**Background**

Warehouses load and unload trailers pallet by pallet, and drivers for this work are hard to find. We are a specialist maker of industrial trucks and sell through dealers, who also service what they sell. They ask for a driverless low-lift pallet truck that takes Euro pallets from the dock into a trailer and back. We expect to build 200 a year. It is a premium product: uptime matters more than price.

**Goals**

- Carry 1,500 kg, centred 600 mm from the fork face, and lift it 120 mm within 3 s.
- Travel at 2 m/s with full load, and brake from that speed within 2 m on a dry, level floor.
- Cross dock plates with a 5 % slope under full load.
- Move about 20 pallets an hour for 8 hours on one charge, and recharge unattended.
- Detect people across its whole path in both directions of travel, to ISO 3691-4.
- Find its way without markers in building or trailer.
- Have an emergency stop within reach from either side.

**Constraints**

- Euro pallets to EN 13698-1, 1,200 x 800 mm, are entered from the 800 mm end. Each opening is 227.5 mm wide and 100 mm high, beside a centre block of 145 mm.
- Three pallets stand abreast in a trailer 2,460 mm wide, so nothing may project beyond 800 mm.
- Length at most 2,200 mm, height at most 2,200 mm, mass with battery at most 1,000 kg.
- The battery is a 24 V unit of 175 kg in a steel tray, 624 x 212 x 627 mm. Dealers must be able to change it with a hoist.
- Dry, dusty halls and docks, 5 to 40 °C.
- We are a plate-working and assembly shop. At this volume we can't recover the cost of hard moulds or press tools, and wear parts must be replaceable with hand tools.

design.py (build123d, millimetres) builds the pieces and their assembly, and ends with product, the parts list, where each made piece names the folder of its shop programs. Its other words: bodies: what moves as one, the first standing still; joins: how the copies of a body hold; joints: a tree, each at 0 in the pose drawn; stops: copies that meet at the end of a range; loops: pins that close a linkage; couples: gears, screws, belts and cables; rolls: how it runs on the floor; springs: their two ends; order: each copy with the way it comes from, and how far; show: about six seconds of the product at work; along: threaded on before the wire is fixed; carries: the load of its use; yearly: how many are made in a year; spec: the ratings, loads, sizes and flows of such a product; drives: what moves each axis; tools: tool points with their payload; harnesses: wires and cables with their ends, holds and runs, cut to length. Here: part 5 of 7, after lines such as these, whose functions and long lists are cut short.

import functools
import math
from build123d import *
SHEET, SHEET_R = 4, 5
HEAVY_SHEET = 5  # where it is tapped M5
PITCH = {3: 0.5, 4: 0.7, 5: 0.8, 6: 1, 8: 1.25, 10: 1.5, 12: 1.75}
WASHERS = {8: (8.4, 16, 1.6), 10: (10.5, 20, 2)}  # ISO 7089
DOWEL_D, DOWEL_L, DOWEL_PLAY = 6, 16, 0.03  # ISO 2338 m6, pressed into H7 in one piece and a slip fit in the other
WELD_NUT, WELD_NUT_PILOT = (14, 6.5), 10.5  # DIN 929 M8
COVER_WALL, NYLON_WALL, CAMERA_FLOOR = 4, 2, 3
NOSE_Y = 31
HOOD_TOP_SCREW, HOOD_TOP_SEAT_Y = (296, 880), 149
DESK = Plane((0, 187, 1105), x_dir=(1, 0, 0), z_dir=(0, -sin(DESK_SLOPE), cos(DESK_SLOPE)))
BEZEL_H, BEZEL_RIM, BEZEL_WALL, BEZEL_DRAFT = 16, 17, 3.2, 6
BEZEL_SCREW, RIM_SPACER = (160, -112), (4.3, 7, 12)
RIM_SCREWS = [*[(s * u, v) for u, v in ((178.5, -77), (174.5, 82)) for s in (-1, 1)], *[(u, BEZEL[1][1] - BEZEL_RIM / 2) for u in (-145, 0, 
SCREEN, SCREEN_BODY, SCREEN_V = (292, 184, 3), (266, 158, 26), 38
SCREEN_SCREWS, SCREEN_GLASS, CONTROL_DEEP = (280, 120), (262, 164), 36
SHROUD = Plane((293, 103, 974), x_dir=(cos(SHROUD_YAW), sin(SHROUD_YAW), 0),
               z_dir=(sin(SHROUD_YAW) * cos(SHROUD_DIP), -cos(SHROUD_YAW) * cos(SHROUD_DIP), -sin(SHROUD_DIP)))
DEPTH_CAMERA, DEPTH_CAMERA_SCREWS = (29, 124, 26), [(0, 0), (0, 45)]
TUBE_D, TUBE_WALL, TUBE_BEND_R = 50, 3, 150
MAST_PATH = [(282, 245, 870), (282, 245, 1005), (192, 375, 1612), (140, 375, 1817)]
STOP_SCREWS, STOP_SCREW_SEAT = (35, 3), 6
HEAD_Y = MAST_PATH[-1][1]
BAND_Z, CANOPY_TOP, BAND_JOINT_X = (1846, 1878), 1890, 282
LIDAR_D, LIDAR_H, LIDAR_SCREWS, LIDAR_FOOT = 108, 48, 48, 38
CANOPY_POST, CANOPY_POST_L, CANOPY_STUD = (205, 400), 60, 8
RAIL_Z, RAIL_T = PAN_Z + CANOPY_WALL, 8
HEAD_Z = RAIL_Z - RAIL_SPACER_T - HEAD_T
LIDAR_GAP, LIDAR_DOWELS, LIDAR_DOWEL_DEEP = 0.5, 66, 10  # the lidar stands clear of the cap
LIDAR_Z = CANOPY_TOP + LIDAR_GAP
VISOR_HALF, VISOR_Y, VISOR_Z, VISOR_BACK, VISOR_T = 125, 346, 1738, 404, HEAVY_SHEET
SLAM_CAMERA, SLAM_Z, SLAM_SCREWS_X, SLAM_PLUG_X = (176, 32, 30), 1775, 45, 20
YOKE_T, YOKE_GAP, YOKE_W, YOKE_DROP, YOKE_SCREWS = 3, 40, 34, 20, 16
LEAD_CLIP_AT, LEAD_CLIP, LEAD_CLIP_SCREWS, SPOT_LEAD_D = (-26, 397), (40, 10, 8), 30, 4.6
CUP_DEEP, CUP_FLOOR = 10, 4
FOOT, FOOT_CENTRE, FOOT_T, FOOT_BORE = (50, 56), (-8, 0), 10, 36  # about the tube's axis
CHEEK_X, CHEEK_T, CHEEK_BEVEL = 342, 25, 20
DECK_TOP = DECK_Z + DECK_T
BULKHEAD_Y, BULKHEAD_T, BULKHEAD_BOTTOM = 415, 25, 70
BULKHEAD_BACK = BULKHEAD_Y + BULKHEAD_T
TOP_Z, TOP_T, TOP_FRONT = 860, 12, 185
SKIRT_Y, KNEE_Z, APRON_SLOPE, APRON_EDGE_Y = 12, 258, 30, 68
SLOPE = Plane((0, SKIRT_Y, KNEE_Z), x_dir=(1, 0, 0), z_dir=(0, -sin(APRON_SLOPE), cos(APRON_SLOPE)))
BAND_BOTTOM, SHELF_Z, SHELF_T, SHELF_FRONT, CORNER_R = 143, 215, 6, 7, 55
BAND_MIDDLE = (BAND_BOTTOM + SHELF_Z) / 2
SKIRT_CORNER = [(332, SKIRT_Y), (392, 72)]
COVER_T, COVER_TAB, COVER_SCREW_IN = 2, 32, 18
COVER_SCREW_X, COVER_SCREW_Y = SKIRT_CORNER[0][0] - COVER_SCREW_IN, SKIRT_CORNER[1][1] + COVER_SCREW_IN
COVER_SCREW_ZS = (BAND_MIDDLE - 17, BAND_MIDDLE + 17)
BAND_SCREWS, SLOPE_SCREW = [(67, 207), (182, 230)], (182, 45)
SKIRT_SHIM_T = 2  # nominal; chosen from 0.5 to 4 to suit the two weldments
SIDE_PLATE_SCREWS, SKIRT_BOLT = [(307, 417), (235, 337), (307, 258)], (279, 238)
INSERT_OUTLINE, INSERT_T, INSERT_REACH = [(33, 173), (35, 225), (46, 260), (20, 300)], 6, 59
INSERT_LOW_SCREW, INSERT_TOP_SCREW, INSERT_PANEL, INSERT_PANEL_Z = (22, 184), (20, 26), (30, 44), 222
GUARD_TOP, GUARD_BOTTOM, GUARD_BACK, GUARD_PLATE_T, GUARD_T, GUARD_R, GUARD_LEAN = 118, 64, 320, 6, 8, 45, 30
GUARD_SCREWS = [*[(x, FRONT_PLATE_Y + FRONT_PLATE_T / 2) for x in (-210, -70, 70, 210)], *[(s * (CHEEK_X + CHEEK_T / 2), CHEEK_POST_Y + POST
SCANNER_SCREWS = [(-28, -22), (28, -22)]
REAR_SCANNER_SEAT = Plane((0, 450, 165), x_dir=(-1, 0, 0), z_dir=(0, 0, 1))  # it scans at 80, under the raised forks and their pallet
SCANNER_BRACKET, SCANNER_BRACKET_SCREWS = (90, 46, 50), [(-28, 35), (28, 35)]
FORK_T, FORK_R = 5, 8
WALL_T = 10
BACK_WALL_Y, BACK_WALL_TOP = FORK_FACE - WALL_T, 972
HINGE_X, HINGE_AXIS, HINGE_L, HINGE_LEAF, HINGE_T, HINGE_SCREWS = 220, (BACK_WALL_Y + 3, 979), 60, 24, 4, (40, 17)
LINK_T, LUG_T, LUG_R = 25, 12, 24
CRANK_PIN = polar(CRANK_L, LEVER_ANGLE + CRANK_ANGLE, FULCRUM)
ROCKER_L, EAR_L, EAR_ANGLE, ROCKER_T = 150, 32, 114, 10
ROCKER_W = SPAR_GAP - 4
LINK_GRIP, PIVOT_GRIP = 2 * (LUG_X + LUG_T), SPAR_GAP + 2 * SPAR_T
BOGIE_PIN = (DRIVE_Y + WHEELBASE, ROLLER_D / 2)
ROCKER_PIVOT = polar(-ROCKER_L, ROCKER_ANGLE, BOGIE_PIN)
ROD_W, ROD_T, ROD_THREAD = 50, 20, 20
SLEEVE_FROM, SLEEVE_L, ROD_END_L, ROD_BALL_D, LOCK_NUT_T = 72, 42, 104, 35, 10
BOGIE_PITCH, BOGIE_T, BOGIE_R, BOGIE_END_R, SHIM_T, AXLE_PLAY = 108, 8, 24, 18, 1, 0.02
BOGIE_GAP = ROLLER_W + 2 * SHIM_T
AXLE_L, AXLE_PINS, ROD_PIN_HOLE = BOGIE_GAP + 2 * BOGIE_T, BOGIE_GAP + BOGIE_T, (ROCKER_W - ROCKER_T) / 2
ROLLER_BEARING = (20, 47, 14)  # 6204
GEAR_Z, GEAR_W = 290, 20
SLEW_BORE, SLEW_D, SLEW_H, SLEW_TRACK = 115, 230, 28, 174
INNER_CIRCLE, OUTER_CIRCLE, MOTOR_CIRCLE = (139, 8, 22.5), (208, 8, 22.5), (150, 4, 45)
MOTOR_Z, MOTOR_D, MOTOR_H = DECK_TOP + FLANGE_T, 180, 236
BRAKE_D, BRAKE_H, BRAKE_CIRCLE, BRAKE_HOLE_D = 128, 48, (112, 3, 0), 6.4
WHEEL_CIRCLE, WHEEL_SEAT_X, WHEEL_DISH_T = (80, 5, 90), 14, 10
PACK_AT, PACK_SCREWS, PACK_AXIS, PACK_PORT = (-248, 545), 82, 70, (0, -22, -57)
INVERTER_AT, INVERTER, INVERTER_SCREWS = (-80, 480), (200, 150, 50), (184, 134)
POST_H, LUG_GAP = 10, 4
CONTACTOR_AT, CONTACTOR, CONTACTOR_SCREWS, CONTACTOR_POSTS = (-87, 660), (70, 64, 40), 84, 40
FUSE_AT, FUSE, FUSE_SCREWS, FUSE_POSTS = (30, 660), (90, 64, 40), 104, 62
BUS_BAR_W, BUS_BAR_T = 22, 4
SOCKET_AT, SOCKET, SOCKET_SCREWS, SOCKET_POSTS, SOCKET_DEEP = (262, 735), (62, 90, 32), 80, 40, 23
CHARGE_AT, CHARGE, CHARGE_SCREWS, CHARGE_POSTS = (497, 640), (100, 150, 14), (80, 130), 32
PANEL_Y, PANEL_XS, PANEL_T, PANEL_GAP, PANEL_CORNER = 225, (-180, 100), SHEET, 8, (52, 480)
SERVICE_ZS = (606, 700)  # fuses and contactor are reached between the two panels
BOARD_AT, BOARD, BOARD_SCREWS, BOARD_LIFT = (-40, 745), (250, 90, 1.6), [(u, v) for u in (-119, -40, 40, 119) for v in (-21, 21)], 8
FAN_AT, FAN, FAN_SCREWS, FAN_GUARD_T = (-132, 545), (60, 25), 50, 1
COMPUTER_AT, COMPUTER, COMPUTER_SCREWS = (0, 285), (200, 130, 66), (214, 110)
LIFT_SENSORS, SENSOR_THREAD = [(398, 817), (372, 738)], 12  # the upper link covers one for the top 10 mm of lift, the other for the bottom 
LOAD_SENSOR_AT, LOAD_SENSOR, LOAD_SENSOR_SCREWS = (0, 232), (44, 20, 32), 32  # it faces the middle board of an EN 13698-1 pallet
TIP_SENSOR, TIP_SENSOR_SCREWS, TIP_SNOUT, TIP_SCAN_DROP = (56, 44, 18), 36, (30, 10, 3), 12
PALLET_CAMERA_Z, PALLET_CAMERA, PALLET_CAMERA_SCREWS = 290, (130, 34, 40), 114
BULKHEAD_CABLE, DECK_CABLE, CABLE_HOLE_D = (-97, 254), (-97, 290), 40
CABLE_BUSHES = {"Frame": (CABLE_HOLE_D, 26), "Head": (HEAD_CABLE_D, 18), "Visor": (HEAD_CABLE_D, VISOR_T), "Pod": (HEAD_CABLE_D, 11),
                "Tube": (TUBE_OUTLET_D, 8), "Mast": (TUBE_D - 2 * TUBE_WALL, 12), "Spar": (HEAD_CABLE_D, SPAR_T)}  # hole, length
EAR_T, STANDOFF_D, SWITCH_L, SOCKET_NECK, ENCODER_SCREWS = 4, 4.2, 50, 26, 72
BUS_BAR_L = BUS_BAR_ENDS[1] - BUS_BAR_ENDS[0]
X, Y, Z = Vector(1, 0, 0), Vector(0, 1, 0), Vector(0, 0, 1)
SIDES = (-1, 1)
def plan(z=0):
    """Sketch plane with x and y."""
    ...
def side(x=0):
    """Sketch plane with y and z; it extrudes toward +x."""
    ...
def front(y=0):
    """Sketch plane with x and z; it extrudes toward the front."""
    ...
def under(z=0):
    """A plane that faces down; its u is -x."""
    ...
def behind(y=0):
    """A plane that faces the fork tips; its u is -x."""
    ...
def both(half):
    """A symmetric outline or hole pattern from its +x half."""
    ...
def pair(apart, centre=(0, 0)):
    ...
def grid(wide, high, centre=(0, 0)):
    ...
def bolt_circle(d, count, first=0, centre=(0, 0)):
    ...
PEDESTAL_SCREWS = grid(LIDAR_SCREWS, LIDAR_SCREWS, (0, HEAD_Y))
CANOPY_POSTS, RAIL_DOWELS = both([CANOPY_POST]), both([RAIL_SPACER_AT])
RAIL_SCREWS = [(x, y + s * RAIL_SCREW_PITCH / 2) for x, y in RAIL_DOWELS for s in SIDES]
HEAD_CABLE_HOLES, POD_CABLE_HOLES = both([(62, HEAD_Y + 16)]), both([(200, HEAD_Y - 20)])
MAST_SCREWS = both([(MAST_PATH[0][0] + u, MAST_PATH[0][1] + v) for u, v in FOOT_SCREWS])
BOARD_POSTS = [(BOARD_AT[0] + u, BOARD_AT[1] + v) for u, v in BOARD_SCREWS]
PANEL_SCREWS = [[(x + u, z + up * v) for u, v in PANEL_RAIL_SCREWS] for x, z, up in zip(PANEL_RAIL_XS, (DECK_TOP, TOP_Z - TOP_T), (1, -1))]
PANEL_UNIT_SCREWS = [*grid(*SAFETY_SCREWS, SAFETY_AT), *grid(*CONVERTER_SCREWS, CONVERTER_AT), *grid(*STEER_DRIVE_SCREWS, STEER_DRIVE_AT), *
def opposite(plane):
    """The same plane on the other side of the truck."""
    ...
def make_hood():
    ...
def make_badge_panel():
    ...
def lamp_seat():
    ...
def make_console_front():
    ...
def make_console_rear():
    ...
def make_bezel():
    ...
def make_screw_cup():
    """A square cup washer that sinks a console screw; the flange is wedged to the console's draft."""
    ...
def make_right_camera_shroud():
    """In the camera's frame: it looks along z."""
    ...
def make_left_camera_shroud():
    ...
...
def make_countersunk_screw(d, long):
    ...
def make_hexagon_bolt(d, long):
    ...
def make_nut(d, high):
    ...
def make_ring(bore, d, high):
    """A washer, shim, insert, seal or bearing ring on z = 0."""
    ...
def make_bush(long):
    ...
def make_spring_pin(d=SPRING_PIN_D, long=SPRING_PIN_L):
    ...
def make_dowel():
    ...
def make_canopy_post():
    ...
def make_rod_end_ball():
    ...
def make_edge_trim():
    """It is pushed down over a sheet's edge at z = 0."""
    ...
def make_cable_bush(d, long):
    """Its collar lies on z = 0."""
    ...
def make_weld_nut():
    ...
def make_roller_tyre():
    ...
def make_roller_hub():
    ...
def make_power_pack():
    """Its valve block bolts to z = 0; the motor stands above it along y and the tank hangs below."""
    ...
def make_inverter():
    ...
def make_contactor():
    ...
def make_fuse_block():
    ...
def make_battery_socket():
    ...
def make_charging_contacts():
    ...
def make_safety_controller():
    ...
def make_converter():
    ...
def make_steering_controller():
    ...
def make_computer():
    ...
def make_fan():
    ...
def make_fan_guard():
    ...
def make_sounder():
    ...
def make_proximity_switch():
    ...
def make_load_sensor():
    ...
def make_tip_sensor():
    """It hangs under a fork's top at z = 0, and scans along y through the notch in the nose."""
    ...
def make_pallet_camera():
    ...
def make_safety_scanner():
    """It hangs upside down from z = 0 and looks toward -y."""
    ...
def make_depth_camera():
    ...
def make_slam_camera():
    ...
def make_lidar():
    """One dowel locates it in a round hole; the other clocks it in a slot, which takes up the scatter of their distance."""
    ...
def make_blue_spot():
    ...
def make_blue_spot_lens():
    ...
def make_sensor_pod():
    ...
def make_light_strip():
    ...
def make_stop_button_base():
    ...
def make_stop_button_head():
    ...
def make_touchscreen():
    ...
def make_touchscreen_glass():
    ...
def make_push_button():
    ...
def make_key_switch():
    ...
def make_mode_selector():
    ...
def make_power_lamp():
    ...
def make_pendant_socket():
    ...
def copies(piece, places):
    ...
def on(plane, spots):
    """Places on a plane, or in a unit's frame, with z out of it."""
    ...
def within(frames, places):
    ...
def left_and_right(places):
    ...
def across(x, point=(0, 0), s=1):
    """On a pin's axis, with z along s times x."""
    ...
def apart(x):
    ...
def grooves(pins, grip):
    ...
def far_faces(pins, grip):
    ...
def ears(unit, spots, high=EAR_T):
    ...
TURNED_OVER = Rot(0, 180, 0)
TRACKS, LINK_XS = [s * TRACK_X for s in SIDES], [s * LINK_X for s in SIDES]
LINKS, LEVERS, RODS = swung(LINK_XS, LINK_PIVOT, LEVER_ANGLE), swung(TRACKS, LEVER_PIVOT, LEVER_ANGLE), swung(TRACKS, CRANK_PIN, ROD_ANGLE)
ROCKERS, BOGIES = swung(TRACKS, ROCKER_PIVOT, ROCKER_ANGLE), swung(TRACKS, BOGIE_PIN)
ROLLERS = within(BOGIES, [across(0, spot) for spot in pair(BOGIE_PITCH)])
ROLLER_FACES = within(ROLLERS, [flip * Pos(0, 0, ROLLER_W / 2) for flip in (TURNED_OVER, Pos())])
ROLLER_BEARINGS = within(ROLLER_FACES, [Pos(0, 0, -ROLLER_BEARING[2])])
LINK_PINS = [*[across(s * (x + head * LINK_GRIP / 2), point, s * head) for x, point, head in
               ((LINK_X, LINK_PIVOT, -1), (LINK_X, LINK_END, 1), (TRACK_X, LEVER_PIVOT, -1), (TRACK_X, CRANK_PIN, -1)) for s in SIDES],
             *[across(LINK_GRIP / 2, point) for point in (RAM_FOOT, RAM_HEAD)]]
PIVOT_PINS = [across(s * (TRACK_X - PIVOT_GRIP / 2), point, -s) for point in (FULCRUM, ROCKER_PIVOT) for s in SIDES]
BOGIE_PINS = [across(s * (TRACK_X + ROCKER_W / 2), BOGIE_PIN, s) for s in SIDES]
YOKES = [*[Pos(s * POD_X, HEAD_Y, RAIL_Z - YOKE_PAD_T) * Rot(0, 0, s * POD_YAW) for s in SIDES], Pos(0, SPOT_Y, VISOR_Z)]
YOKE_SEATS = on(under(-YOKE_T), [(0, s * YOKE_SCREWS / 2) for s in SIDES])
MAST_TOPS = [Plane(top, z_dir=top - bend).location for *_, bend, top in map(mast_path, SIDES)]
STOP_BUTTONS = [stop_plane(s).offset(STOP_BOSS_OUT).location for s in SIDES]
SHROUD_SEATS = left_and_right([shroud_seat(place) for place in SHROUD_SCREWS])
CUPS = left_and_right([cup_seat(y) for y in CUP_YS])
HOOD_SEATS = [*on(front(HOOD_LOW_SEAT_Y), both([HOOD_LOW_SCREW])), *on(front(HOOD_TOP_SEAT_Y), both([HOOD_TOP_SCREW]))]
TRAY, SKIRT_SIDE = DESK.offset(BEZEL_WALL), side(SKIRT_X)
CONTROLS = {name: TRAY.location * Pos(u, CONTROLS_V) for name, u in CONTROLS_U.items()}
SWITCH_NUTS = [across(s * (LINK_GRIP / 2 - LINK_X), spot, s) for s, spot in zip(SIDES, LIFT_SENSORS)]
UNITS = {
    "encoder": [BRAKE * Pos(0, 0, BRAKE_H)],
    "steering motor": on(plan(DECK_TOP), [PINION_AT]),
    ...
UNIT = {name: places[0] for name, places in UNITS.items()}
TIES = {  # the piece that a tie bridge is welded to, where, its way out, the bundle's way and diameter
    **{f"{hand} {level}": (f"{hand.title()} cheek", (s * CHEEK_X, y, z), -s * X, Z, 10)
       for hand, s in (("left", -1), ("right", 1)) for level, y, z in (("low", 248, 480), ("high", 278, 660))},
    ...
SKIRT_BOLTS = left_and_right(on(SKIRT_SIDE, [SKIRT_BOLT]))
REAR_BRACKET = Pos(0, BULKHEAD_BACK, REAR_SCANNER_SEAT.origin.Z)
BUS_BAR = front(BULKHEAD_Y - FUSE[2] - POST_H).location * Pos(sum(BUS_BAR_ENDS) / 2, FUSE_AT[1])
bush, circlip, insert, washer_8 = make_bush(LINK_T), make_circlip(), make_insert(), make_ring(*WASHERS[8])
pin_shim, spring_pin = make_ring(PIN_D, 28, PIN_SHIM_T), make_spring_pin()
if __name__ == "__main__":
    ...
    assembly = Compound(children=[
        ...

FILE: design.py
        *copies(make_rod_end_ball(), [across(x, CRANK_PIN) for x in TRACKS]),  # Rod end ball
        *copies(make_nut(ROD_THREAD, LOCK_NUT_T), within(RODS, [front(SLEEVE_FROM).location])),  # Rod lock nut
        *copies(make_rocker_plate(), within(ROCKERS, apart((ROCKER_W - ROCKER_T) / 2))),  # Rocker plate
        *copies(make_rocker_hub(), [across(x, ROCKER_PIVOT) for x in TRACKS]),  # Rocker hub
        *copies(bush, [across(x + s * (ROCKER_W - LINK_T) / 2, ROCKER_PIVOT) for x in TRACKS for s in SIDES]),  # Rocker bush
        *copies(make_bush(ROCKER_T), [across(x + s * (ROCKER_W - ROCKER_T) / 2, BOGIE_PIN) for x in TRACKS for s in SIDES]),  # Bogie bush
        *copies(make_bogie_plate(), within(BOGIES, apart((BOGIE_GAP + BOGIE_T) / 2))),  # Bogie plate
        *copies(make_roller_axle(), ROLLERS),  # Roller axle
        *copies(spring_pin, within(ROLLERS, on(front(), [(0, s * AXLE_PINS / 2) for s in SIDES]))),  # Axle spring pin
        *copies(make_roller_spacer(), ROLLERS),  # Roller spacer
        *copies(make_roller_hub(), ROLLERS),  # Roller hub
        *copies(make_roller_tyre(), ROLLERS),  # Roller tyre
        *copies(make_ring(ROLLER_BEARING[0], 28.6, ROLLER_BEARING[2]), ROLLER_BEARINGS),  # Roller bearing inner ring
        *copies(make_ring(28.7, *ROLLER_BEARING[1:]), ROLLER_BEARINGS),  # Roller bearing outer ring
        *copies(make_ring(ROLLER_BEARING[0], 28, SHIM_T), ROLLER_FACES),  # Roller shim
        *copies(make_link_pin(), LINK_PINS),  # Link pin
        *copies(pin_shim, far_faces(LINK_PINS, LINK_GRIP)),  # Link shim
        *copies(circlip, grooves(LINK_PINS, LINK_GRIP)),  # Link circlip
        *copies(make_pivot_pin(), PIVOT_PINS),  # Pivot pin
        *copies(pin_shim, far_faces(PIVOT_PINS, PIVOT_GRIP)),  # Pivot shim
        *copies(circlip, grooves(PIVOT_PINS, PIVOT_GRIP)),  # Pivot circlip
        *copies(make_bogie_pin(), BOGIE_PINS),  # Bogie pin
        *copies(pin_shim, far_faces(BOGIE_PINS, ROCKER_W)),  # Bogie shim
        *copies(circlip, grooves(BOGIE_PINS, ROCKER_W)),  # Bogie circlip

        UNIT["pack"] * make_power_pack(),  # Power pack-1
        *copies(make_cap_screw(10, 40), ears(UNIT["pack"] * TURNED_OVER, pair(PACK_SCREWS), BULKHEAD_T)),  # Power pack screw
        UNIT["inverter"] * make_inverter(),  # Inverter-1
        *copies(make_cap_screw(6, 16), ears(UNIT["inverter"], grid(*INVERTER_SCREWS))),  # Inverter screw
        UNIT["contactor"] * make_contactor(),  # Contactor-1
        UNIT["fuses"] * make_fuse_block(),  # Fuse block-1
        *copies(make_cap_screw(5, 12), ears(UNIT["contactor"], pair(CONTACTOR_SCREWS)) + ears(UNIT["fuses"], pair(FUSE_SCREWS))),  # Switchgear screw
        BUS_BAR * make_bus_bar(),  # Bus bar-1
        *copies(make_cap_screw(8, 16), ears(BUS_BAR, pair(BUS_BAR_L), BUS_BAR_T)),  # Bus bar screw
        UNIT["socket"] * make_battery_socket(),  # Battery socket-1
        *copies(make_cap_screw(6, 16), ears(UNIT["socket"], pair(SOCKET_SCREWS))),  # Battery socket screw
        UNIT["contacts"] * make_charging_contacts(),  # Charging contacts-1
        *copies(make_button_screw(6, 16), ears(UNIT["contacts"], grid(*CHARGE_SCREWS))),  # Contact screw
        *copies(make_nut(6, 7), ears(UNIT["contacts"] * TURNED_OVER, grid(*CHARGE_SCREWS), SHEET)),  # Contact nut
        front(PANEL_Y).location * make_electronics_panel(),  # Electronics panel-1
        front(PANEL_Y).location * make_board_panel(),  # Board panel-1
        *copies(make_cap_screw(6, 16), on(front(PANEL_Y), PANEL_SCREWS[0])),  # Panel foot screw
        *copies(make_cap_screw(6, 16), on(front(PANEL_Y), PANEL_SCREWS[1])),  # Panel top screw
        *copies(make_ring(3, STANDOFF_D, PANEL_T + BOARD_LIFT), on(front(PANEL_Y + PANEL_T), BOARD_POSTS)),  # Board standoff
        UNIT["board"] * make_interface_board(),  # Interface board-1
        *copies(make_cap_screw(3, 8), ears(UNIT["board"], BOARD_SCREWS, BOARD[2])),  # Board screw
        UNIT["safety"] * make_safety_controller(),  # Safety controller-1
        UNIT["converter"] * make_converter(),  # Converter-1
        UNIT["steering drive"] * make_steering_controller(),  # Steering controller-1
        UNIT["sounder"] * make_sounder(),  # Sounder-1
        *copies(make_cap_screw(4, 8), on(front(PANEL_Y - EAR_T), PANEL_UNIT_SCREWS)),  # Panel unit screw
        UNIT["fan"] * make_fan(),  # Fan-1
        UNIT["fan"] * Pos(0, 0, FAN[1]) * make_fan_guard(),  # Fan guard-1
        *copies(make_cap_screw(4, 30), ears(UNIT["fan"], grid(FAN_SCREWS, FAN_SCREWS), FAN[1] + FAN_GUARD_T)),  # Fan screw
        UNIT["computer"] * make_computer(),  # Computer-1
        *copies(make_cap_screw(5, 12), ears(UNIT["computer"], grid(*COMPUTER_SCREWS))),  # Computer screw
        *copies(make_proximity_switch(), UNITS["lift sensor"]),  # Proximity switch
        *copies(make_nut(SENSOR_THREAD, 6), SWITCH_NUTS),  # Switch nut
        UNIT["load sensor"] * make_load_sensor(),  # Load sensor-1
        *copies(make_countersunk_screw(4, 16), ears(UNIT["load sensor"], pair(LOAD_SENSOR_SCREWS), WALL_T)),  # Load sensor screw
        *copies(make_tip_sensor(), UNITS["tip sensor"]),  # Tip sensor
        *copies(make_countersunk_screw(4, 12), within(UNITS["tip sensor"], on(plan(FORK_T), pair(TIP_SENSOR_SCREWS)))),  # Tip sensor screw
        *copies(make_edge_trim(), [Pos(sum(PANEL_XS) / 2, PANEL_Y + PANEL_T / 2, z) * turn for z, turn in zip(SERVICE_ZS, (Pos(), TURNED_OVER))]),  # Edge trim
        *copies(make_tie_bridge(), [Plane(spot, x_dir=along.cross(out), z_dir=out).location for _, spot, out, along, _ in TIES.values()]),  # Tie bridge
        *copies(make_cable_bush(*CABLE_BUSHES["Frame"]), [Pos(*DECK_CABLE, DECK_TOP), *on(behind(BULKHEAD_BACK), [(-BULKHEAD_CABLE[0], BULKHEAD_CABLE[1])])]),  # Frame cable bush
        UNIT["pallet camera"] * make_pallet_camera(),  # Pallet camera-1
        *copies(make_countersunk_screw(4, 16), ears(UNIT["pallet camera"], pair(PALLET_CAMERA_SCREWS), WALL_T)),  # Pallet camera screw

        Pos(0, 0, GUARD_TOP - GUARD_PLATE_T) * make_guard_plate(),  # Guard plate-1
        Pos() * make_guard_bar(),  # Guard bar-1
        *copies(make_hexagon_bolt(10, 25), on(under(GUARD_TOP - GUARD_PLATE_T), GUARD_SCREWS)),  # Guard bolt
        Pos() * make_apron(),  # Apron-1
        Pos() * make_left_apron_wing(),  # Left apron wing-1
        Pos() * make_right_apron_wing(),  # Right apron wing-1
        front(SKIRT_Y).location * make_front_band(),  # Front band-1
        Pos() * make_left_side_plate(),  # Left side plate-1
        Pos() * make_right_side_plate(),  # Right side plate-1
        *copies(make_skirt_shim(), apart(CHEEK_X + CHEEK_T + SKIRT_SHIM_T / 2)),  # Skirt shim
        Pos(0, 0, SHELF_Z + SHELF_T / 2) * make_left_shelf(),  # Left shelf-1
        Pos(0, 0, SHELF_Z + SHELF_T / 2) * make_right_shelf(),  # Right shelf-1
        *copies(make_side_band(), within([Pos(0, 0, BAND_MIDDLE)], [TURNED_OVER, Pos()])),  # Side band
        *copies(make_button_screw(5, 10), on(front(SKIRT_Y), both(BAND_SCREWS))),  # Apron screw

        *copies(make_button_screw(5, 10), on(SLOPE, both([SLOPE_SCREW]))),  # Slope screw
        *copies(make_countersunk_screw(5, 16), left_and_right(on(SKIRT_SIDE, SIDE_PLATE_SCREWS))),  # Side plate screw
        *copies(make_ring(*WASHERS[10]), SKIRT_BOLTS),  # Skirt washer
        *copies(make_hexagon_bolt(10, 25), within(SKIRT_BOLTS, [Pos(0, 0, WASHERS[10][2])])),  # Skirt bolt
        *copies(make_safety_scanner(), UNITS["scanner"]),  # Safety scanner
        *copies(make_countersunk_screw(5, 14), within(UNITS["scanner"][:2], on(plan(SHELF_T), SCANNER_SCREWS))),  # Scanner screw
        REAR_BRACKET * make_scanner_bracket(),  # Scanner bracket-1
        *copies(make_button_screw(5, 12), on(REAR_SCANNER_SEAT.offset(HEAVY_SHEET), SCANNER_SCREWS)),  # Rear scanner screw
        *copies(make_cap_screw(8, 16), on(REAR_BRACKET * behind(HEAVY_SHEET).location, SCANNER_BRACKET_SCREWS)),  # Scanner bracket screw
        *copies(make_scanner_cover(), left_and_right([Plane((*[sum(v) / 2 for v in zip(*SKIRT_CORNER)], BAND_MIDDLE), x_dir=X + Y, z_dir=X - Y)])),  # Scanner cover
        *copies(make_button_screw(4, 6), left_and_right(on(front(SKIRT_Y - COVER_T), [(COVER_SCREW_X, z) for z in COVER_SCREW_ZS]))),  # Cover front screw
        *copies(make_button_screw(4, 6), left_and_right(on(side(SKIRT_CORNER[1][0] + COVER_T), [(COVER_SCREW_Y, z) for z in COVER_SCREW_ZS]))),  # Cover side screw
        Pos() * make_skirt_insert(),  # Skirt insert-1
        *copies(make_button_screw(4, 10), on(front(SKIRT_Y - INSERT_T), both([INSERT_LOW_SCREW])) + on(SLOPE.offset(INSERT_T), both([INSERT_TOP_SCREW]))),  # Skirt insert screw

        *copies(make_mast_foot(), [Pos(s * MAST_PATH[0][0], MAST_PATH[0][1], TOP_Z + FOOT_T / 2) * Rot(0, 90 - s * 90, 0) for s in SIDES]),  # Mast foot
        *copies(make_cap_screw(10, 20), on(plan(TOP_Z + FOOT_T), MAST_SCREWS)),  # Mast screw
        Pos() * make_left_mast_tube(),  # Left mast tube-1
        Pos() * make_right_mast_tube(),  # Right mast tube-1
        Pos() * make_left_cover_bracket(),  # Left cover bracket-1
        Pos() * make_right_cover_bracket(),  # Right cover bracket-1
        *copies(make_weld_nut(), on(behind(HOOD_TOP_SEAT_Y + COVER_WALL + HEAVY_SHEET), both([HOOD_TOP_SCREW]))),  # Weld nut
        *copies(make_cable_bush(*CABLE_BUSHES["Tube"]), [outlet_plane(s).offset(TUBE_D / 2).location for s in SIDES]),  # Tube cable bush
        *copies(make_cable_bush(*CABLE_BUSHES["Mast"]), MAST_TOPS),  # Mast cable bush
        *copies(make_stop_boss(), [stop_plane(s).location for s in SIDES]),  # Stop boss
        *copies(make_stop_button_base(), STOP_BUTTONS),  # Stop button base
        *copies(make_stop_button_head(), STOP_BUTTONS),  # Stop button head
        *copies(make_cap_screw(3, 12), within(STOP_BUTTONS, on(plan(STOP_SCREW_SEAT), bolt_circle(*STOP_SCREWS)))),  # Stop button screw
        Pos(0, 0, HEAD_Z) * make_head_plate(),  # Head plate-1
        Pos() * make_visor(),  # Visor-1
        Pos(*LEAD_CLIP_AT, VISOR_Z + VISOR_T) * make_lead_clip(),  # Lead clip-1
        *copies(make_cap_screw(4, 12), on(Pos(*LEAD_CLIP_AT, VISOR_Z) * TURNED_OVER, pair(LEAD_CLIP_SCREWS))),  # Lead clip screw
        UNIT["slam camera"] * Pos(SLAM_PLUG_X, 0, -VISOR_T) * TURNED_OVER * make_cable_bush(*CABLE_BUSHES["Visor"]),  # Visor cable bush-1
        UNIT["slam camera"] * make_slam_camera(),  # SLAM camera-1
        *copies(make_cap_screw(4, 12), ears(UNIT["slam camera"] * TURNED_OVER, pair(2 * SLAM_SCREWS_X), VISOR_T)),  # SLAM camera screw
        Pos() * make_canopy_pan(),  # Canopy pan-1
        Pos(0, 0, RAIL_Z) * make_canopy_rail(),  # Canopy rail-1
        *copies(make_rail_spacer(), on(plan(RAIL_Z), RAIL_DOWELS)),  # Rail spacer
        *copies(make_spring_pin(DOWEL_D, DOWEL_L), on(plan(HEAD_Z + DOWEL_L / 2), RAIL_DOWELS)),  # Rail dowel
        Pos(0, HEAD_Y, RAIL_Z + RAIL_T) * make_lidar_pedestal(),  # Lidar pedestal-1
        *copies(make_countersunk_screw(5, 20), on(under(RAIL_Z), PEDESTAL_SCREWS)),  # Pedestal screw
        *copies(make_dowel(), ears(UNIT["lidar"], bolt_circle(LIDAR_DOWELS, 2, 90), -LIDAR_DOWEL_DEEP)),  # Lidar dowel
        *copies(make_cap_screw(4, 16), on(plan(RAIL_Z + RAIL_T), RAIL_SCREWS)),  # Rail screw
        *copies(make_canopy_post(), on(plan(RAIL_Z + RAIL_T), CANOPY_POSTS)),  # Canopy post
        *copies(make_cable_bush(*CABLE_BUSHES["Head"]), on(plan(RAIL_Z + RAIL_T), HEAD_CABLE_HOLES)),  # Head cable bush
        *copies(make_cable_bush(*CABLE_BUSHES["Pod"]), on(plan(RAIL_Z + RAIL_T), POD_CABLE_HOLES)),  # Pod cable bush
        Pos(0, 0, BAND_Z[0]) * make_front_light_band(),  # Front light band-1
        Pos(0, 0, BAND_Z[0]) * make_rear_light_band(),  # Rear light band-1
        Pos() * make_canopy_cap(),  # Canopy cap-1
        UNIT["strip"] * make_light_strip(),  # Light strip-1
        *copies(make_button_screw(5, 10), on(plan(CANOPY_TOP), CANOPY_POSTS)),  # Canopy screw
        UNIT["lidar"] * make_lidar(),  # Lidar-1
        *copies(make_cap_screw(5, 50), on(plan(LIDAR_Z + LIDAR_FOOT), PEDESTAL_SCREWS)),  # Lidar screw
        *copies(make_yoke_pad(), YOKES[:2]),  # Yoke pad
        *copies(make_yoke(), YOKES[:2]),  # Yoke
        YOKES[2] * make_spot_yoke(),  # Spot yoke-1
        *copies(make_button_screw(5, 14), within(YOKES[:2], YOKE_SEATS)),  # Pod yoke screw
        *copies(make_button_screw(5, 8), within(YOKES[2:], YOKE_SEATS)),  # Spot yoke screw
        *copies(make_cap_screw(6, 55), within(YOKES, [across(YOKE_GAP / 2 + YOKE_T, (0, -YOKE_DROP))])),  # Yoke bolt
        *copies(make_nut(6, 7), within(YOKES, [across(-YOKE_GAP / 2 - YOKE_T, (0, -YOKE_DROP), -1)])),  # Yoke nut
        *copies(make_sensor_pod(), UNITS["pod"]),  # Sensor pod
        UNIT["spot"] * make_blue_spot(),  # Blue spot-1
        UNIT["spot"] * make_blue_spot_lens(),  # Blue spot lens-1

        Pos() * make_console_front(),  # Console front-1
        Pos() * make_console_rear(),  # Console rear-1
        lamp_seat().location * make_power_lamp(),  # Power lamp-1
        *copies(make_screw_cup(), CUPS),  # Screw cup
        *copies(make_button_screw(5, 10), within(CUPS, [Pos(0, 0, CUP_FLOOR - CUP_DEEP)])),  # Console screw
        opposite(SHROUD).location * make_left_camera_shroud(),  # Left camera shroud-1
        SHROUD.location * make_right_camera_shroud(),  # Right camera shroud-1
        *copies(insert, within(SHROUD_SEATS, [Pos(0, 0, -COVER_WALL)])),  # Shroud insert
        *copies(make_button_screw(4, 8), SHROUD_SEATS),  # Shroud screw
        *copies(make_depth_camera(), UNITS["depth camera"]),  # Depth camera
        *copies(make_cap_screw(3, 8), within(UNITS["depth camera"], on(under(-CAMERA_FLOOR), DEPTH_CAMERA_SCREWS))),  # Depth camera screw
        DESK.location * make_bezel(),  # Bezel-1
        *copies(insert, on(DESK, both([BEZEL_SCREW]) + RIM_SCREWS)),  # Bezel insert
        *copies(make_button_screw(4, 8), on(TRAY, both([BEZEL_SCREW]))),  # Bezel screw
        *copies(make_ring(*RIM_SPACER), on(DESK, RIM_SCREWS)),  # Rim spacer
        *copies(make_button_screw(4, 20), on(DESK.offset(BEZEL_H), RIM_SCREWS)),  # Rim screw
        UNIT["screen"] * make_touchscreen(),  # Touchscreen-1
        UNIT["screen"] * make_touchscreen_glass(),  # Touchscreen glass-1
        *copies(insert, on(UNIT["screen"], grid(*SCREEN_SCREWS))),  # Screen insert
        *copies(make_button_screw(4, 8), ears(UNIT["screen"], grid(*SCREEN_SCREWS), SCREEN[2])),  # Screen screw
        CONTROLS["key"] * make_key_switch(),  # Key switch-1
        CONTROLS["pendant"] * make_pendant_socket(),  # Pendant socket-1
        *copies(make_push_button(), [CONTROLS["start"], CONTROLS["reset"]]),  # Push button
        CONTROLS["mode"] * make_mode_selector(),  # Mode selector-1
        *copies(make_nut(22, 5), within(CONTROLS.values(), [under(-BEZEL_WALL).location])),  # Control nut
        Pos() * make_hood(),  # Hood-1
        front(NOSE_Y).location * make_badge_panel(),  # Badge panel-1
        *copies(washer_8, HOOD_SEATS),  # Hood washer
        *copies(make_button_screw(8, 20), within(HOOD_SEATS, [Pos(0, 0, WASHERS[8][2])])),  # Hood screw
        Pos() * make_left_round_cap(),  # Left round cap-1
        Pos() * make_right_round_cap(),  # Right round cap-1
    ])

# ---------------------------------------------------------------- parts list
S235, S355, PIN_STEEL = "mild steel S235", "structural steel S355", "alloy steel 42CrMo4"
GREY, DARK_GREY, SILVER, BLACK_PAINT = "#9c9ea0 paint", "#5c5f63 paint", "#b4b7bb paint", "black paint"
BLACK, ORANGE, GREEN = "#1d1e21 plastic", "#f07d0c plastic", "#0f8a62 plastic"
MADE = [  # material, finish, {piece: count}
    (S355, GREY, {"Bulkhead": 1, "Drive deck": 1, "Caster deck": 1, "Top plate": 1, "Front plate": 1, "Web": 1, "Left cheek": 1, "Right cheek": 1, "Corner stay": 1,
                  "Link lug": 4, "Short lug": 6, "Ram lug": 2, "Lever lug": 2, "Lower stop": 2, "Inner bearer": 1, "Front bearer": 1, "Rear bearer": 1, "Panel rail": 2, "Cross rib": 1,
                  "Battery floor": 1, "Front wall": 1, "Back wall": 1, "Battery guide": 2, "Left fork": 1, "Right fork": 1, "Fork nose": 2, "Fork spar": 4}),
    (S235, GREY, {"Apron carrier": 1, "Left side panel": 1, "Right side panel": 1, "Valance": 2, "Apron": 1, "Left side plate": 1, "Right side plate": 1, "Left shelf": 1, "Right shelf": 1,
                  "Side band": 2, "Scanner cover": 2, "Side closure": 2, "Electronics panel": 1, "Board panel": 1, "Tie bridge": len(TIES),
                  "Left apron wing": 1, "Right apron wing": 1, "Front band": 1, "Battery stop": 2, "Fork duct": 2}),
    (S235, DARK_GREY, {"Guard plate": 1, "Guard bar": 1}),
    (S235, SILVER, {"Mast foot": 2, "Left mast tube": 1, "Right mast tube": 1, "Left cover bracket": 1, "Right cover bracket": 1, "Stop boss": 2, "Head plate": 1, "Visor": 1}),
    (S235, "zinc steel", {"Caster shim": 1, "Skirt shim": 2, "Battery clamp": 2, "Scanner bracket": 1, "Lid angle": 1}),
    (S235, BLACK_PAINT, {"Yoke": 2, "Spot yoke": 1}),
    (S355, BLACK_PAINT, {"Upper link": 2, "Lever plate": 4, "Lever hub": 2, "Torsion tube": 1, "Push rod": 2, "Rod sleeve": 2, "Rod eye": 2, "Rocker plate": 4, "Rocker hub": 2}),
    (S355, "zinc steel", {"Bogie plate": 4, "Roller spacer": 4, "Motor flange": 1}),
    (PIN_STEEL, "blackened steel", {"Link pin": 10, "Pivot pin": 4, "Bogie pin": 2, "Rod pin": 2, "Roller axle": 4, "Ring gear": 1, "Steering pinion": 1}),
    ("acetal (POM)", "white plastic", {"Sensor gear": 1}),
    ("aluminium 5052-H32", "aluminium", {"Canopy rail": 1, "Rail spacer": 2, "Yoke pad": 2}),
    ("aluminium 6061-T6", "aluminium", {"Lidar pedestal": 1}),
    ("copper", "tin", {"Bus bar": 1}),
    ("FR4", "green plastic", {"Interface board": 1}),
    ("ABS", ORANGE, {"Hood": 1}),
    ("ABS", "#808489 plastic", {"Badge panel": 1}),
    ("ABS", BLACK, {"Console front": 1, "Console rear": 1, "Bezel": 1, "Battery lid": 1}),
    ("ABS", GREEN, {"Canopy pan": 1, "Canopy cap": 1}),
    ("acrylic", "#e6fff4 plastic", {"Front light band": 1, "Rear light band": 1}),
    ("PA12", BLACK, {"Left camera shroud": 1, "Right camera shroud": 1, "Left round cap": 1, "Right round cap": 1, "Screw cup": 4, "Skirt insert": 1}),
]
STANDARD = {  # part: {use: count}; screws that have no lock nut go in with medium thread locker, save those that touch ABS, which have a nylon patch
    "ISO4762 M3x8": {"Board screw": 8, "Depth camera screw": 4},
    "ISO4762 M3x12": {"Stop button screw": 6},
    "ISO4762 M4x8": {"Panel unit screw": 14},
    "ISO4762 M4x12": {"Encoder screw": 2, "SLAM camera screw": 2, "Lead clip screw": 2},
    "ISO4762 M4x16": {"Rail screw": 4},
    "ISO4762 M4x30": {"Fan screw": 4},
    "ISO4762 M5x12": {"Angle sensor screw": 4, "Switchgear screw": 4, "Sensor gear screw": 1, "Computer screw": 4},
    "ISO4762 M5x50": {"Lidar screw": 4},
    "ISO4762 M6x16": {"Inverter screw": 4, "Battery socket screw": 2, "Panel foot screw": 3, "Panel top screw": 3},
    "ISO4762 M6x20": {"Steering motor screw": 4},
    "ISO4762 M6x55": {"Yoke bolt": 3},
    "ISO4762 M6x70": {"Brake screw": 3},
    "ISO4762 M8x16": {"Battery clamp screw": 4, "Pinion screw": 1, "Bus bar screw": 2, "Scanner bracket screw": 2},
    "ISO4762 M8x25": {"Flange screw": 4},
    "ISO4762 M8x35": {"Slewing ring screw": 8},
    "ISO4762 M8x65": {"Ring gear screw": 8},
    "ISO4762 M10x20": {"Mast screw": 8},
    "ISO4762 M10x30": {"Caster screw": 4},
    "ISO4762 M10x40": {"Power pack screw": 2},
    "ISO4762 M12x45": {"Deck bolt": 3},
    "ISO7380 M4x6": {"Cover front screw": 4, "Cover side screw": 4},
    "ISO7380 M4x8": {"Shroud screw": 4, "Bezel screw": 2, "Screen screw": 4},
    "ISO7380 M4x10": {"Skirt insert screw": 4, "Lid screw": 4},
    "ISO7380 M4x20": {"Rim screw": len(RIM_SCREWS), "Lid switch screw": 2},
    "ISO7380 M5x8": {"Spot yoke screw": 2},
    "ISO7380 M5x10": {"Apron screw": 4, "Slope screw": 2, "Canopy screw": 2, "Console screw": 4},
    "ISO7380 M5x12": {"Rear scanner screw": 2},
    "ISO7380 M5x14": {"Pod yoke screw": 4},
    "ISO7380 M6x16": {"Contact screw": 4},
    "ISO7380 M8x20": {"Hood screw": 4},
    "ISO10642 M4x12": {"Tip sensor screw": 4},
    "ISO10642 M4x14": {"Hinge screw": 4},
    "ISO10642 M4x16": {"Pallet camera screw": 2, "Load sensor screw": 2},
    "ISO10642 M5x14": {"Scanner screw": 4},
    "ISO10642 M5x16": {"Side plate screw": 6},
    "ISO10642 M5x20": {"Pedestal screw": 4},
    "ISO10642 M8x35": {"Motor screw": 4},
    "ISO4017 M10x20": {"Wheel bolt": 5},
    "ISO4017 M10x25": {"Guard bolt": 6, "Skirt bolt": 2},
    "ISO4035 M12x1": {"Switch nut": 2},
    "ISO4035 M20x1.5": {"Rod lock nut": 2},
    "ISO7040 M6": {"Yoke nut": 3, "Contact nut": 4},
    "ISO7089 M8": {"Hood washer": 4, "Battery clamp washer": 4},
    "ISO7089 M10": {"Skirt washer": 2},
    "ISO2338 6x16": {"Lidar dowel": 2},
    "INSERT M4x4": {"Shroud insert": 4, "Bezel insert": 2 + len(RIM_SCREWS), "Screen insert": 4},
    "STANDOFF M3x12": {"Board standoff": 8},
    "BEARING 6204": {"Roller bearing inner ring": 8, "Roller bearing outer ring": 8},
}
BLACKENED = ("Hood screw", "Hood washer", "Lead clip screw", "Bezel screw", "Rim screw", "Screen screw", "Skirt insert screw", "Lid screw", "Yoke bolt", "Yoke nut", "Lidar screw")


def point(vector):
    return [round(v, 3) + 0.0 for v in Vector(vector)]


def threads(plane, spots, d, long, pitch=None, male=False):
    return [{"male": male, "d": d, "pitch": pitch or PITCH[d], "from": point(place.position), "to": point((place * Pos(0, 0, long)).position)} for place in on(plane, spots)]


def stud(d, pitch, long, plane=Plane.XY):
    return threads(plane, [(0, 0)], d, long, pitch, male=True)


IRON, STEEL, CASE, PLASTIC, TYRE = ("cast iron", DARK_GREY), ("steel", "steel"), ("aluminium", BLACK_PAINT), ("PC-ABS", BLACK), ("polyurethane", "#6b4a2a plastic")
ALLOY, CONTROL_THREAD = ("aluminium", "aluminium"), stud(22, 1.5, -14)
BOUGHT = {  # unit: (count, {part: (material and finish, grams, threads ...)})
    "helical-bevel wheel gearbox 20:1, 500 N m, for 3500 rpm, oil-filled": (1, {
        "Gearbox case": (IRON, 17000, threads(plan(GEAR_Z), bolt_circle(*INNER_CIRCLE), 8, -18)), "Gearbox input": (STEEL, 300), "Gearbox countershaft": (STEEL, 1700),
        "Gearbox output": (STEEL, 3100, threads(plan(WHEEL_SEAT_X), bolt_circle(*WHEEL_CIRCLE), 10, -10)), "Input bearing 6006": (STEEL, 116),
        "Countershaft bearing 6003": (STEEL, 39), "Wheel bearing 32007": (STEEL, 220), "Wheel shaft seal": (("steel case, NBR lip", BLACK), 25)}),
    "drive wheel 230 x 90, polyurethane on iron, 5 bolts": (1, {"Drive wheel centre": (IRON, 5000), "Drive tyre": (TYRE, 1400)}),
    "four-point slewing ball bearing 115 x 230 x 28, sealed, with locating pin": (1, {
        "Slewing outer ring": (STEEL, 3500, threads(plan(SLEW_H), bolt_circle(*OUTER_CIRCLE), 8, -SLEW_H)), "Slewing inner ring": (STEEL, 3000)}),
    "AC traction motor 3 kW S2 60 min, for 24 V, 3320 rpm, at most 3500 rpm, with speed and temperature sensor": (1, {
        "Traction stator": (CASE, 19000, threads(plan(), bolt_circle(*MOTOR_CIRCLE), 8, 20), threads(plan(MOTOR_H), bolt_circle(*BRAKE_CIRCLE), 6, -16)),
        "Traction rotor": (STEEL, 8500)}),
    "curved-tooth gear coupling 45 N m, keyed bores of 20, for 0.4 of offset": (1, {"Coupling hub": (STEEL, 280), "Coupling sleeve": (("PA6", "white plastic"), 85)}),
    "spring-applied brake 16 N m, for 3500 rpm, 24 V 30 W, with steel friction flange": (1, {
        "Brake body": (STEEL, 3200, threads(plan(BRAKE_H), pair(ENCODER_SCREWS), 4, -10)), "Brake flange": (STEEL, 815), "Brake disc": (("steel hub, disc with linings", "steel"), 300)}),
    "hollow-shaft safety encoder, HTL, 24 V 1 W": (1, {"Motor encoder": (CASE, 250)}),
    "brushless planetary gear motor 24 V 300 W, 80:1": (1, {"Steering motor": (CASE, 4600), "Steering shaft": (STEEL, 270, threads(plan(), [(0, 0)], 8, 20))}),
    "absolute multi-turn encoder, CANopen Safety, 24 V 1 W": (1, {"Angle sensor": (ALLOY, 330), "Angle sensor shaft": (STEEL, 65, threads(plan(), [(0, 0)], 5, 14))}),
    "sprung swivel castor 140 x 54, polyurethane, 600 kg; spring 183 N/mm, free length 135, preload 3100 N": (1, {
        "Caster housing": (IRON, 2700), "Caster plunger": (STEEL, 1500), "Caster spring": (("spring steel", "steel"), 750), "Caster fork": (IRON, 2600),
        "Caster wheel": (("cast iron", TYRE[1]), 2400)}),
    "load roller 85 x 65, polyurethane on steel, for 6204": (4, {"Roller hub": (STEEL, 680), "Roller tyre": (TYRE, 220)}),
    "single-acting hydraulic cylinder 50/30 x 125, 180 bar": (1, {"Cylinder barrel": (("steel", BLACK_PAINT), 3200), "Cylinder rod": (("steel", "chrome"), 2200)}),
    "hydraulic power pack 24 V 2.2 kW S3 15 %, 6 l/min, with tank, check, relief and lowering valves": (1, {"Power pack": (CASE, 14000, threads(plan(), pair(PACK_SCREWS), 10, 20))}),
    "heavy-duty rod end M20 x 1.5, long male stud, bore 20, steel on steel, 95 kN": (2, {
        "Rod end": (STEEL, 350, stud(ROD_THREAD, 1.5, ROD_END_L - 40, behind(40))), "Rod end ball": (("bearing steel", "chrome"), 94)}),
    "torque hinge 60 x 48 with stop at 90 degrees, 1.8 N m, tapped M4": (2, {
        f"Hinge {name} leaf": (("steel", BLACK_PAINT), 45, threads(front(BACK_WALL_Y - HINGE_AXIS[0]), pair(HINGE_SCREWS[0], (0, s * HINGE_SCREWS[1])), 4, HINGE_T))
        for name, s in (("fixed", -1), ("moving", 1))}),
    "lithium-ion traction battery 24 V 225 Ah in a steel tray, with BMS protection, charge switch, thermistors and fuses": (1, {"Battery": (("steel", DARK_GREY), 175000)}),
    "battery plug SB350, 350 A, with leads of 70 mm2": (1, {"Charging plug": (("PC", "#b3261e plastic"), 330)}),
    "combined AC traction inverter and DC pump controller 24 V 300 A, key input with precharge, two-channel safe torque off": (1, {"Inverter": (CASE, 2600)}),
    "main contactor 24 V 250 A, coil 12 W, with mirror contact": (1, {"Contactor": (PLASTIC, 650, threads(plan(CONTACTOR[2] + POST_H), [(CONTACTOR_POSTS / 2, 0)], 8, -16))}),
    "fuse block 48 V: main fuse 200 A, branch fuses 20, 20 and 5 A, negative bar": (1, {"Fuse block": (PLASTIC, 400, threads(plan(FUSE[2] + POST_H), [(-FUSE_POSTS / 2, 0)], 8, -16))}),
    "battery connector SB175 in a bulkhead housing, M8 terminals": (1, {"Battery socket": (("PC", "#b3261e plastic"), 350)}),
    "charging contact plate, 2 poles, 250 A": (1, {"Charging contacts": (("PA6-GF30", BLACK), 600)}),
    "safety controller PL d, 24 V 8 W, with speed monitor, CANopen Safety and 2 A outputs": (1, {"Safety controller": (("PC-ABS", "#e8c21a plastic"), 450)}),
    "DC/DC converter 24 V to 24 V, 300 W": (1, {"Converter": (ALLOY, 650)}),
    "steering controller 24 V 20 A, CANopen, two-channel safe torque off": (1, {"Steering controller": (ALLOY, 400)}),
    "fanless vehicle computer 24 V 120 W with Wi-Fi, CAN and PoE": (1, {"Computer": (CASE, 2800)}),
    "fan 60 x 25, 24 V 2 W": (1, {"Fan": (PLASTIC, 60)}),
    "sounder 24 V 1 W": (1, {"Sounder": (PLASTIC, 30)}),
    "photoelectric load sensor, PNP, 24 V 1 W": (1, {"Load sensor": (PLASTIC, 40, threads(plan(), pair(LOAD_SENSOR_SCREWS), 4, -10))}),
    "solid-state safety lidar for fork tips, 120 degrees, protective field 3 m, PL d, CANopen Safety, 24 V 2 W": (2, {
        "Tip sensor": (CASE, 90, threads(plan(), pair(TIP_SENSOR_SCREWS), 4, -10))}),
    "coded magnetic safety switch, 2 contacts, 24 V, made at 5 mm and broken at 15": (1, {"Lid switch": (("PBT-GF30", "#b3261e plastic"), 25)}),
    "coded magnet for a safety switch, 36 x 13 x 8": (1, {"Lid magnet": (("PBT-GF30", "#b3261e plastic"), 12)}),
    "saddle clip for a cable of 4.6, with two brass threads M4": (1, {"Lead clip": (("PA6", BLACK), 5, threads(plan(), pair(LEAD_CLIP_SCREWS), 4, LEAD_CLIP[2]))}),
    "self-adhesive rubber pad 60 x 25 x 3": (2, {"Clamp pad": (("rubber EPDM", "black rubber"), 5.5)}),
    "clip-on edge trim for sheet of 4, 270 long": (2, {"Edge trim": (("rubber EPDM", "black rubber"), 15)}),
    **{f"ribbed push-in cable grommet for a hole of {d}, {long} long": (2, {f"{name} cable bush": (("rubber EPDM", "black rubber"), 3)})
       for name, (d, long) in CABLE_BUSHES.items()},
    "ribbed push-in cable grommet for square tube 16 x 1.5": (4, {"Duct bush": (("rubber EPDM", "black rubber"), 1)}),
    "ribbed end plug for tube 50 x 5": (2, {"Tube plug": (("rubber EPDM", "black rubber"), 11)}),
    "hexagon weld nut DIN 929 M8, unplated": (2, {"Weld nut": ((S235, SILVER), 5.5, threads(plan(-1), [(0, 0)], 8, WELD_NUT[1] + 1))}),
    "finger guard for a fan of 60": (1, {"Fan guard": (STEEL, 15)}),
    "proximity switch M12, PNP, range 6 mm, 24 V": (2, {"Proximity switch": (("brass", "nickel"), 30, stud(SENSOR_THREAD, 1, 40))}),
    "3D time-of-flight pallet camera, PoE 8 W": (1, {"Pallet camera": (CASE, 350, threads(plan(), pair(PALLET_CAMERA_SCREWS), 4, -10))}),
    "safety laser scanner 275 degrees, 24 V 4 W, with field-select inputs": (3, {"Safety scanner": (CASE, 670, threads(plan(), SCANNER_SCREWS, 5, -10))}),
    "stereo depth camera, USB 3, 5 V 3 W": (2, {"Depth camera": (CASE, 115, threads(plan(), DEPTH_CAMERA_SCREWS, 3, 7))}),
    "stereo SLAM camera, USB 3, 5 V 2 W": (1, {"SLAM camera": (CASE, 230, threads(plan(), pair(2 * SLAM_SCREWS_X), 4, 9))}),
    "3D lidar 360 degrees, PoE 9 W": (1, {"Lidar": (("aluminium", "#17453a paint"), 600)}),
    "3D obstacle sensor in a shroud, PoE 7 W": (2, {"Sensor pod": (PLASTIC, 700)}),
    "blue LED warning spot 24 V 10 W": (1, {"Blue spot": (("aluminium", "#141c50 paint"), 480), "Blue spot lens": (("PC", "#3f7dff plastic"), 40)}),
    "RGB LED strip 24 V 14 W, self-adhesive, side-bending": (1, {"Light strip": (("PC", "white plastic"), 45)}),
    "emergency stop button, latching, 2 NC, flange-mounted, with socket": (2, {
        "Stop button base": (("PA6", "#dcdcd8 plastic"), 35), "Stop button head": (("PA6", "#c0201a plastic"), 10)}),
    "touchscreen 12 inch, USB-C, 10 W": (1, {"Touchscreen": (CASE, 1100), "Touchscreen glass": (("glass", "#aebccb plastic"), 110)}),
    "key switch 22 mm, 24 V": (1, {"Key switch": (PLASTIC, 60, CONTROL_THREAD)}),
    "socket 22 mm with cap, for the manual control unit": (1, {"Pendant socket": (PLASTIC, 35, CONTROL_THREAD)}),
    "push button 22 mm, 1 NO, 24 V": (2, {"Push button": (("stainless steel", "stainless steel"), 40, CONTROL_THREAD)}),
    "selector switch 22 mm, 24 V": (1, {"Mode selector": (PLASTIC, 35, CONTROL_THREAD)}),
    "push-in LED indicator 6 mm, 24 V 0.3 W": (1, {"Power lamp": (("PC", "white plastic"), 2)}),
    "spacer sleeve 4.3 x 7 x 12, polyamide": (len(RIM_SCREWS), {"Rim spacer": (("PA6", BLACK), 0.3)}),
    "panel nut M22 x 1.5": (5, {"Control nut": (("brass", "nickel"), 7, threads(plan(), [(0, 0)], 22, 5, 1.5))}),
    "male-female hexagon standoff M5 x 60 + 8, steel": (len(CANOPY_POSTS), {"Canopy post": (STEEL, 25, stud(5, 0.8, -CANOPY_STUD), threads(plan(CANOPY_POST_L), [(0, 0)], 5, -14))}),
    "plain bearing bush ISO 3547, PTFE-lined, bore 20, outside 23, 25 long": (4, {name: (("steel, bronze and PTFE lining", "steel"), 19) for name in ("Link bush", "Lug bush", "Lever bush", "Rocker bush", "Ear bush")}),
    "plain bearing bush ISO 3547, PTFE-lined, bore 20, outside 23, 10 long": (4, {"Bogie bush": (("steel, bronze and PTFE lining", "steel"), 8)}),
    "shaft circlip DIN 471 20 x 1.2, groove 19 x 1.3": (2, {f"{name} circlip": (("spring steel", "blackened steel"), 1.3) for name in ("Link", "Pivot", "Bogie")}),
    "slotted spring pin ISO 8752 4 x 16, heavy duty": (2, {"Spring pin": (("spring steel", "blackened steel"), 1)}),
    "slotted spring pin ISO 8752 4 x 35, heavy duty": (8, {"Axle spring pin": (("spring steel", "blackened steel"), 2.1)}),
    "slotted spring pin ISO 8752 6 x 16, heavy duty": (2, {"Rail dowel": (("spring steel", "blackened steel"), 2.2)}),
    "shim ring 20 x 28 x 1.5, steel, DIN 988": (2, {f"{name} shim": (STEEL, 3.6) for name in ("Link", "Pivot", "Bogie")}),
    "shim ring 20 x 28 x 1, steel, DIN 988": (8, {"Roller shim": (STEEL, 2.4)}),
    "round-ended shaft key, 6 wide, 32 long, C45": (1, {"Pinion key": (STEEL, 8.7)}),
    "round-ended shaft key, 6 wide, 22 long, C45": (2, {"Coupling key": (STEEL, 5.9)}),
    "round-ended shaft key, 3 wide, 20 long, C45": (1, {"Sensor gear key": (STEEL, 1.4)}),
    "large washer ISO7093 M5, 15 x 1.2, zinc steel": (1, {"Sensor gear washer": (STEEL, 1.5)}),
    "large washer ISO7093 M8, 24 x 2, zinc steel": (1, {"Pinion washer": (STEEL, 6.2)}),
}
PIECES, COUNT = {}, {}
for material, finish, counts in MADE:
    COUNT |= counts
    PIECES |= {name: {"folder": name.lower().replace(" ", "_"), "material": material, "finish": finish} for name in counts}
for standard, counts in STANDARD.items():
    COUNT |= counts
    PIECES |= {name: {"bought": standard} | ({"finish": "blackened steel"} if name in BLACKENED else {}) for name in counts}
for sold_as, (count, parts) in BOUGHT.items():
    for name, ((material, finish), grams, *tapped) in parts.items():
        COUNT[name] = count
        PIECES[name] = {"bought": sold_as, "material": material, "finish": finish, "grams": grams} | ({"threads": sum(tapped, [])} if tapped else {})
for name in ("Link circlip", "Pivot circlip", "Bogie circlip"):
    PIECES[name]["flexible"] = True
COUNT |= {"Countershaft bearing 6003": 2, "Wheel bearing 32007": 2, "Lug bush": 2, "Coupling hub": 2, "Visor cable bush": 1, "Spar cable bush": 4}
COUNT |= {f"{kind} {part}": COUNT[f"{kind} pin"] for kind in ("Link", "Pivot") for part in ("shim", "circlip")}


def every(*names):
    """All copies of these pieces; a single copy or a group stands for itself."""
    return [copy for name in names for copy in ([f"{name}-{k + 1}" for k in range(COUNT[name])] if name in COUNT else [name])]


def share(k, of, *names):
    """The k-th of so many equal shares of these pieces' copies."""
    return [copy for name in names for copy in every(name)[k * COUNT[name] // of:(k + 1) * COUNT[name] // of]]


def ties_on(*pieces):
    return [f"Tie bridge-{k + 1}" for k, tie in enumerate(TIES.values()) if tie[0] in pieces]


def joined(kind, *pairs):
    """Each copy of the first piece to the matching copy of the second."""
    return [[copy, every(to)[k * len(every(to)) // len(every(name))], kind] for name, to in pairs for k, copy in enumerate(every(name))]


def welded(to, *names):
    return joined("weld", *[(name, to) for name in names])


# ---------------------------------------------------------------- bodies, joins and joints
HANDS = list(enumerate(("left", "right")))
GEARBOX = ("Gearbox case", "Input bearing 6006", "Countershaft bearing 6003", "Wheel bearing 32007", "Wheel shaft seal")
FRAME_LUGS, LOAD_LUGS = every("Short lug")[:2], every("Short lug", "Ram lug")[2:]


def pinned(kind, *numbers):
    return [f"{kind} {part}-{k}" for k in numbers for part in ("pin", "shim", "circlip")]


def hinge(name, parent, child, at, axis=X, **words):
    return {"name": name, "type": "hinge", "on": parent, "moves": child, "at": point(at), "axis": point(axis), **words}


def loop(first, second, at):
    return {"between": [first, second], "at": point(at), "axis": point(X)}


BODIES = {
    "drive part": ["Bulkhead-1"],
    "drive unit": every(*GEARBOX, "Ring gear", "Slewing inner ring", "Ring gear screw"),
    "drive wheel": every("Gearbox output", "Drive wheel centre", "Drive tyre", "Wheel bolt"),
    "countershaft": every("Gearbox countershaft"),
    "rotor": every("Traction rotor", "Gearbox input", "Brake disc", "Coupling key", "Coupling hub", "Coupling sleeve"),
    "pinion": every("Steering shaft", "Pinion key", "Steering pinion", "Pinion washer", "Pinion screw"),
    "sensor gear": every("Angle sensor shaft", "Sensor gear", "Sensor gear key", "Sensor gear washer", "Sensor gear screw"),
    "caster plunger": every("Caster plunger"),
    "caster fork": every("Caster fork"),
    "caster wheel": every("Caster wheel"),
    "barrel": every("Cylinder barrel"),
    "ram": every("Cylinder rod"),
    "load part": every("Battery floor", "Front wall", "Back wall", "Left side panel", "Right side panel", "Valance", "Battery guide", "Left fork", "Right fork", "Fork nose",
                       "Fork spar", *LOAD_LUGS, "Battery", "Battery clamp", "Battery clamp screw", "Hinge fixed leaf", "Hinge screw", "Charging contacts", "Contact screw", "Contact nut",
                       "Pallet camera", "Pallet camera screw", "Load sensor", "Load sensor screw", *ties_on("Battery floor", "Front wall", "Right side panel", *every("Fork spar")),
                       "Fork duct", "Duct bush", "Spar cable bush", "Tip sensor", "Tip sensor screw", "Lid switch", "Lid switch screw", "Clamp pad", "Battery clamp washer",
                       "Cross rib", "Battery stop", "Charging plug", "Pivot pin", "Pivot shim", "Pivot circlip", *pinned("Link", 3, 4, 10)),
    "lever": every("Lever plate", "Torsion tube", "Tube plug", "Lever hub", "Lever bush", "Rod end ball", *pinned("Link", 5, 6, 7, 8)),
    "lid": every("Battery lid", "Lid angle", "Lid magnet", "Hinge moving leaf", "Lid screw"),
}
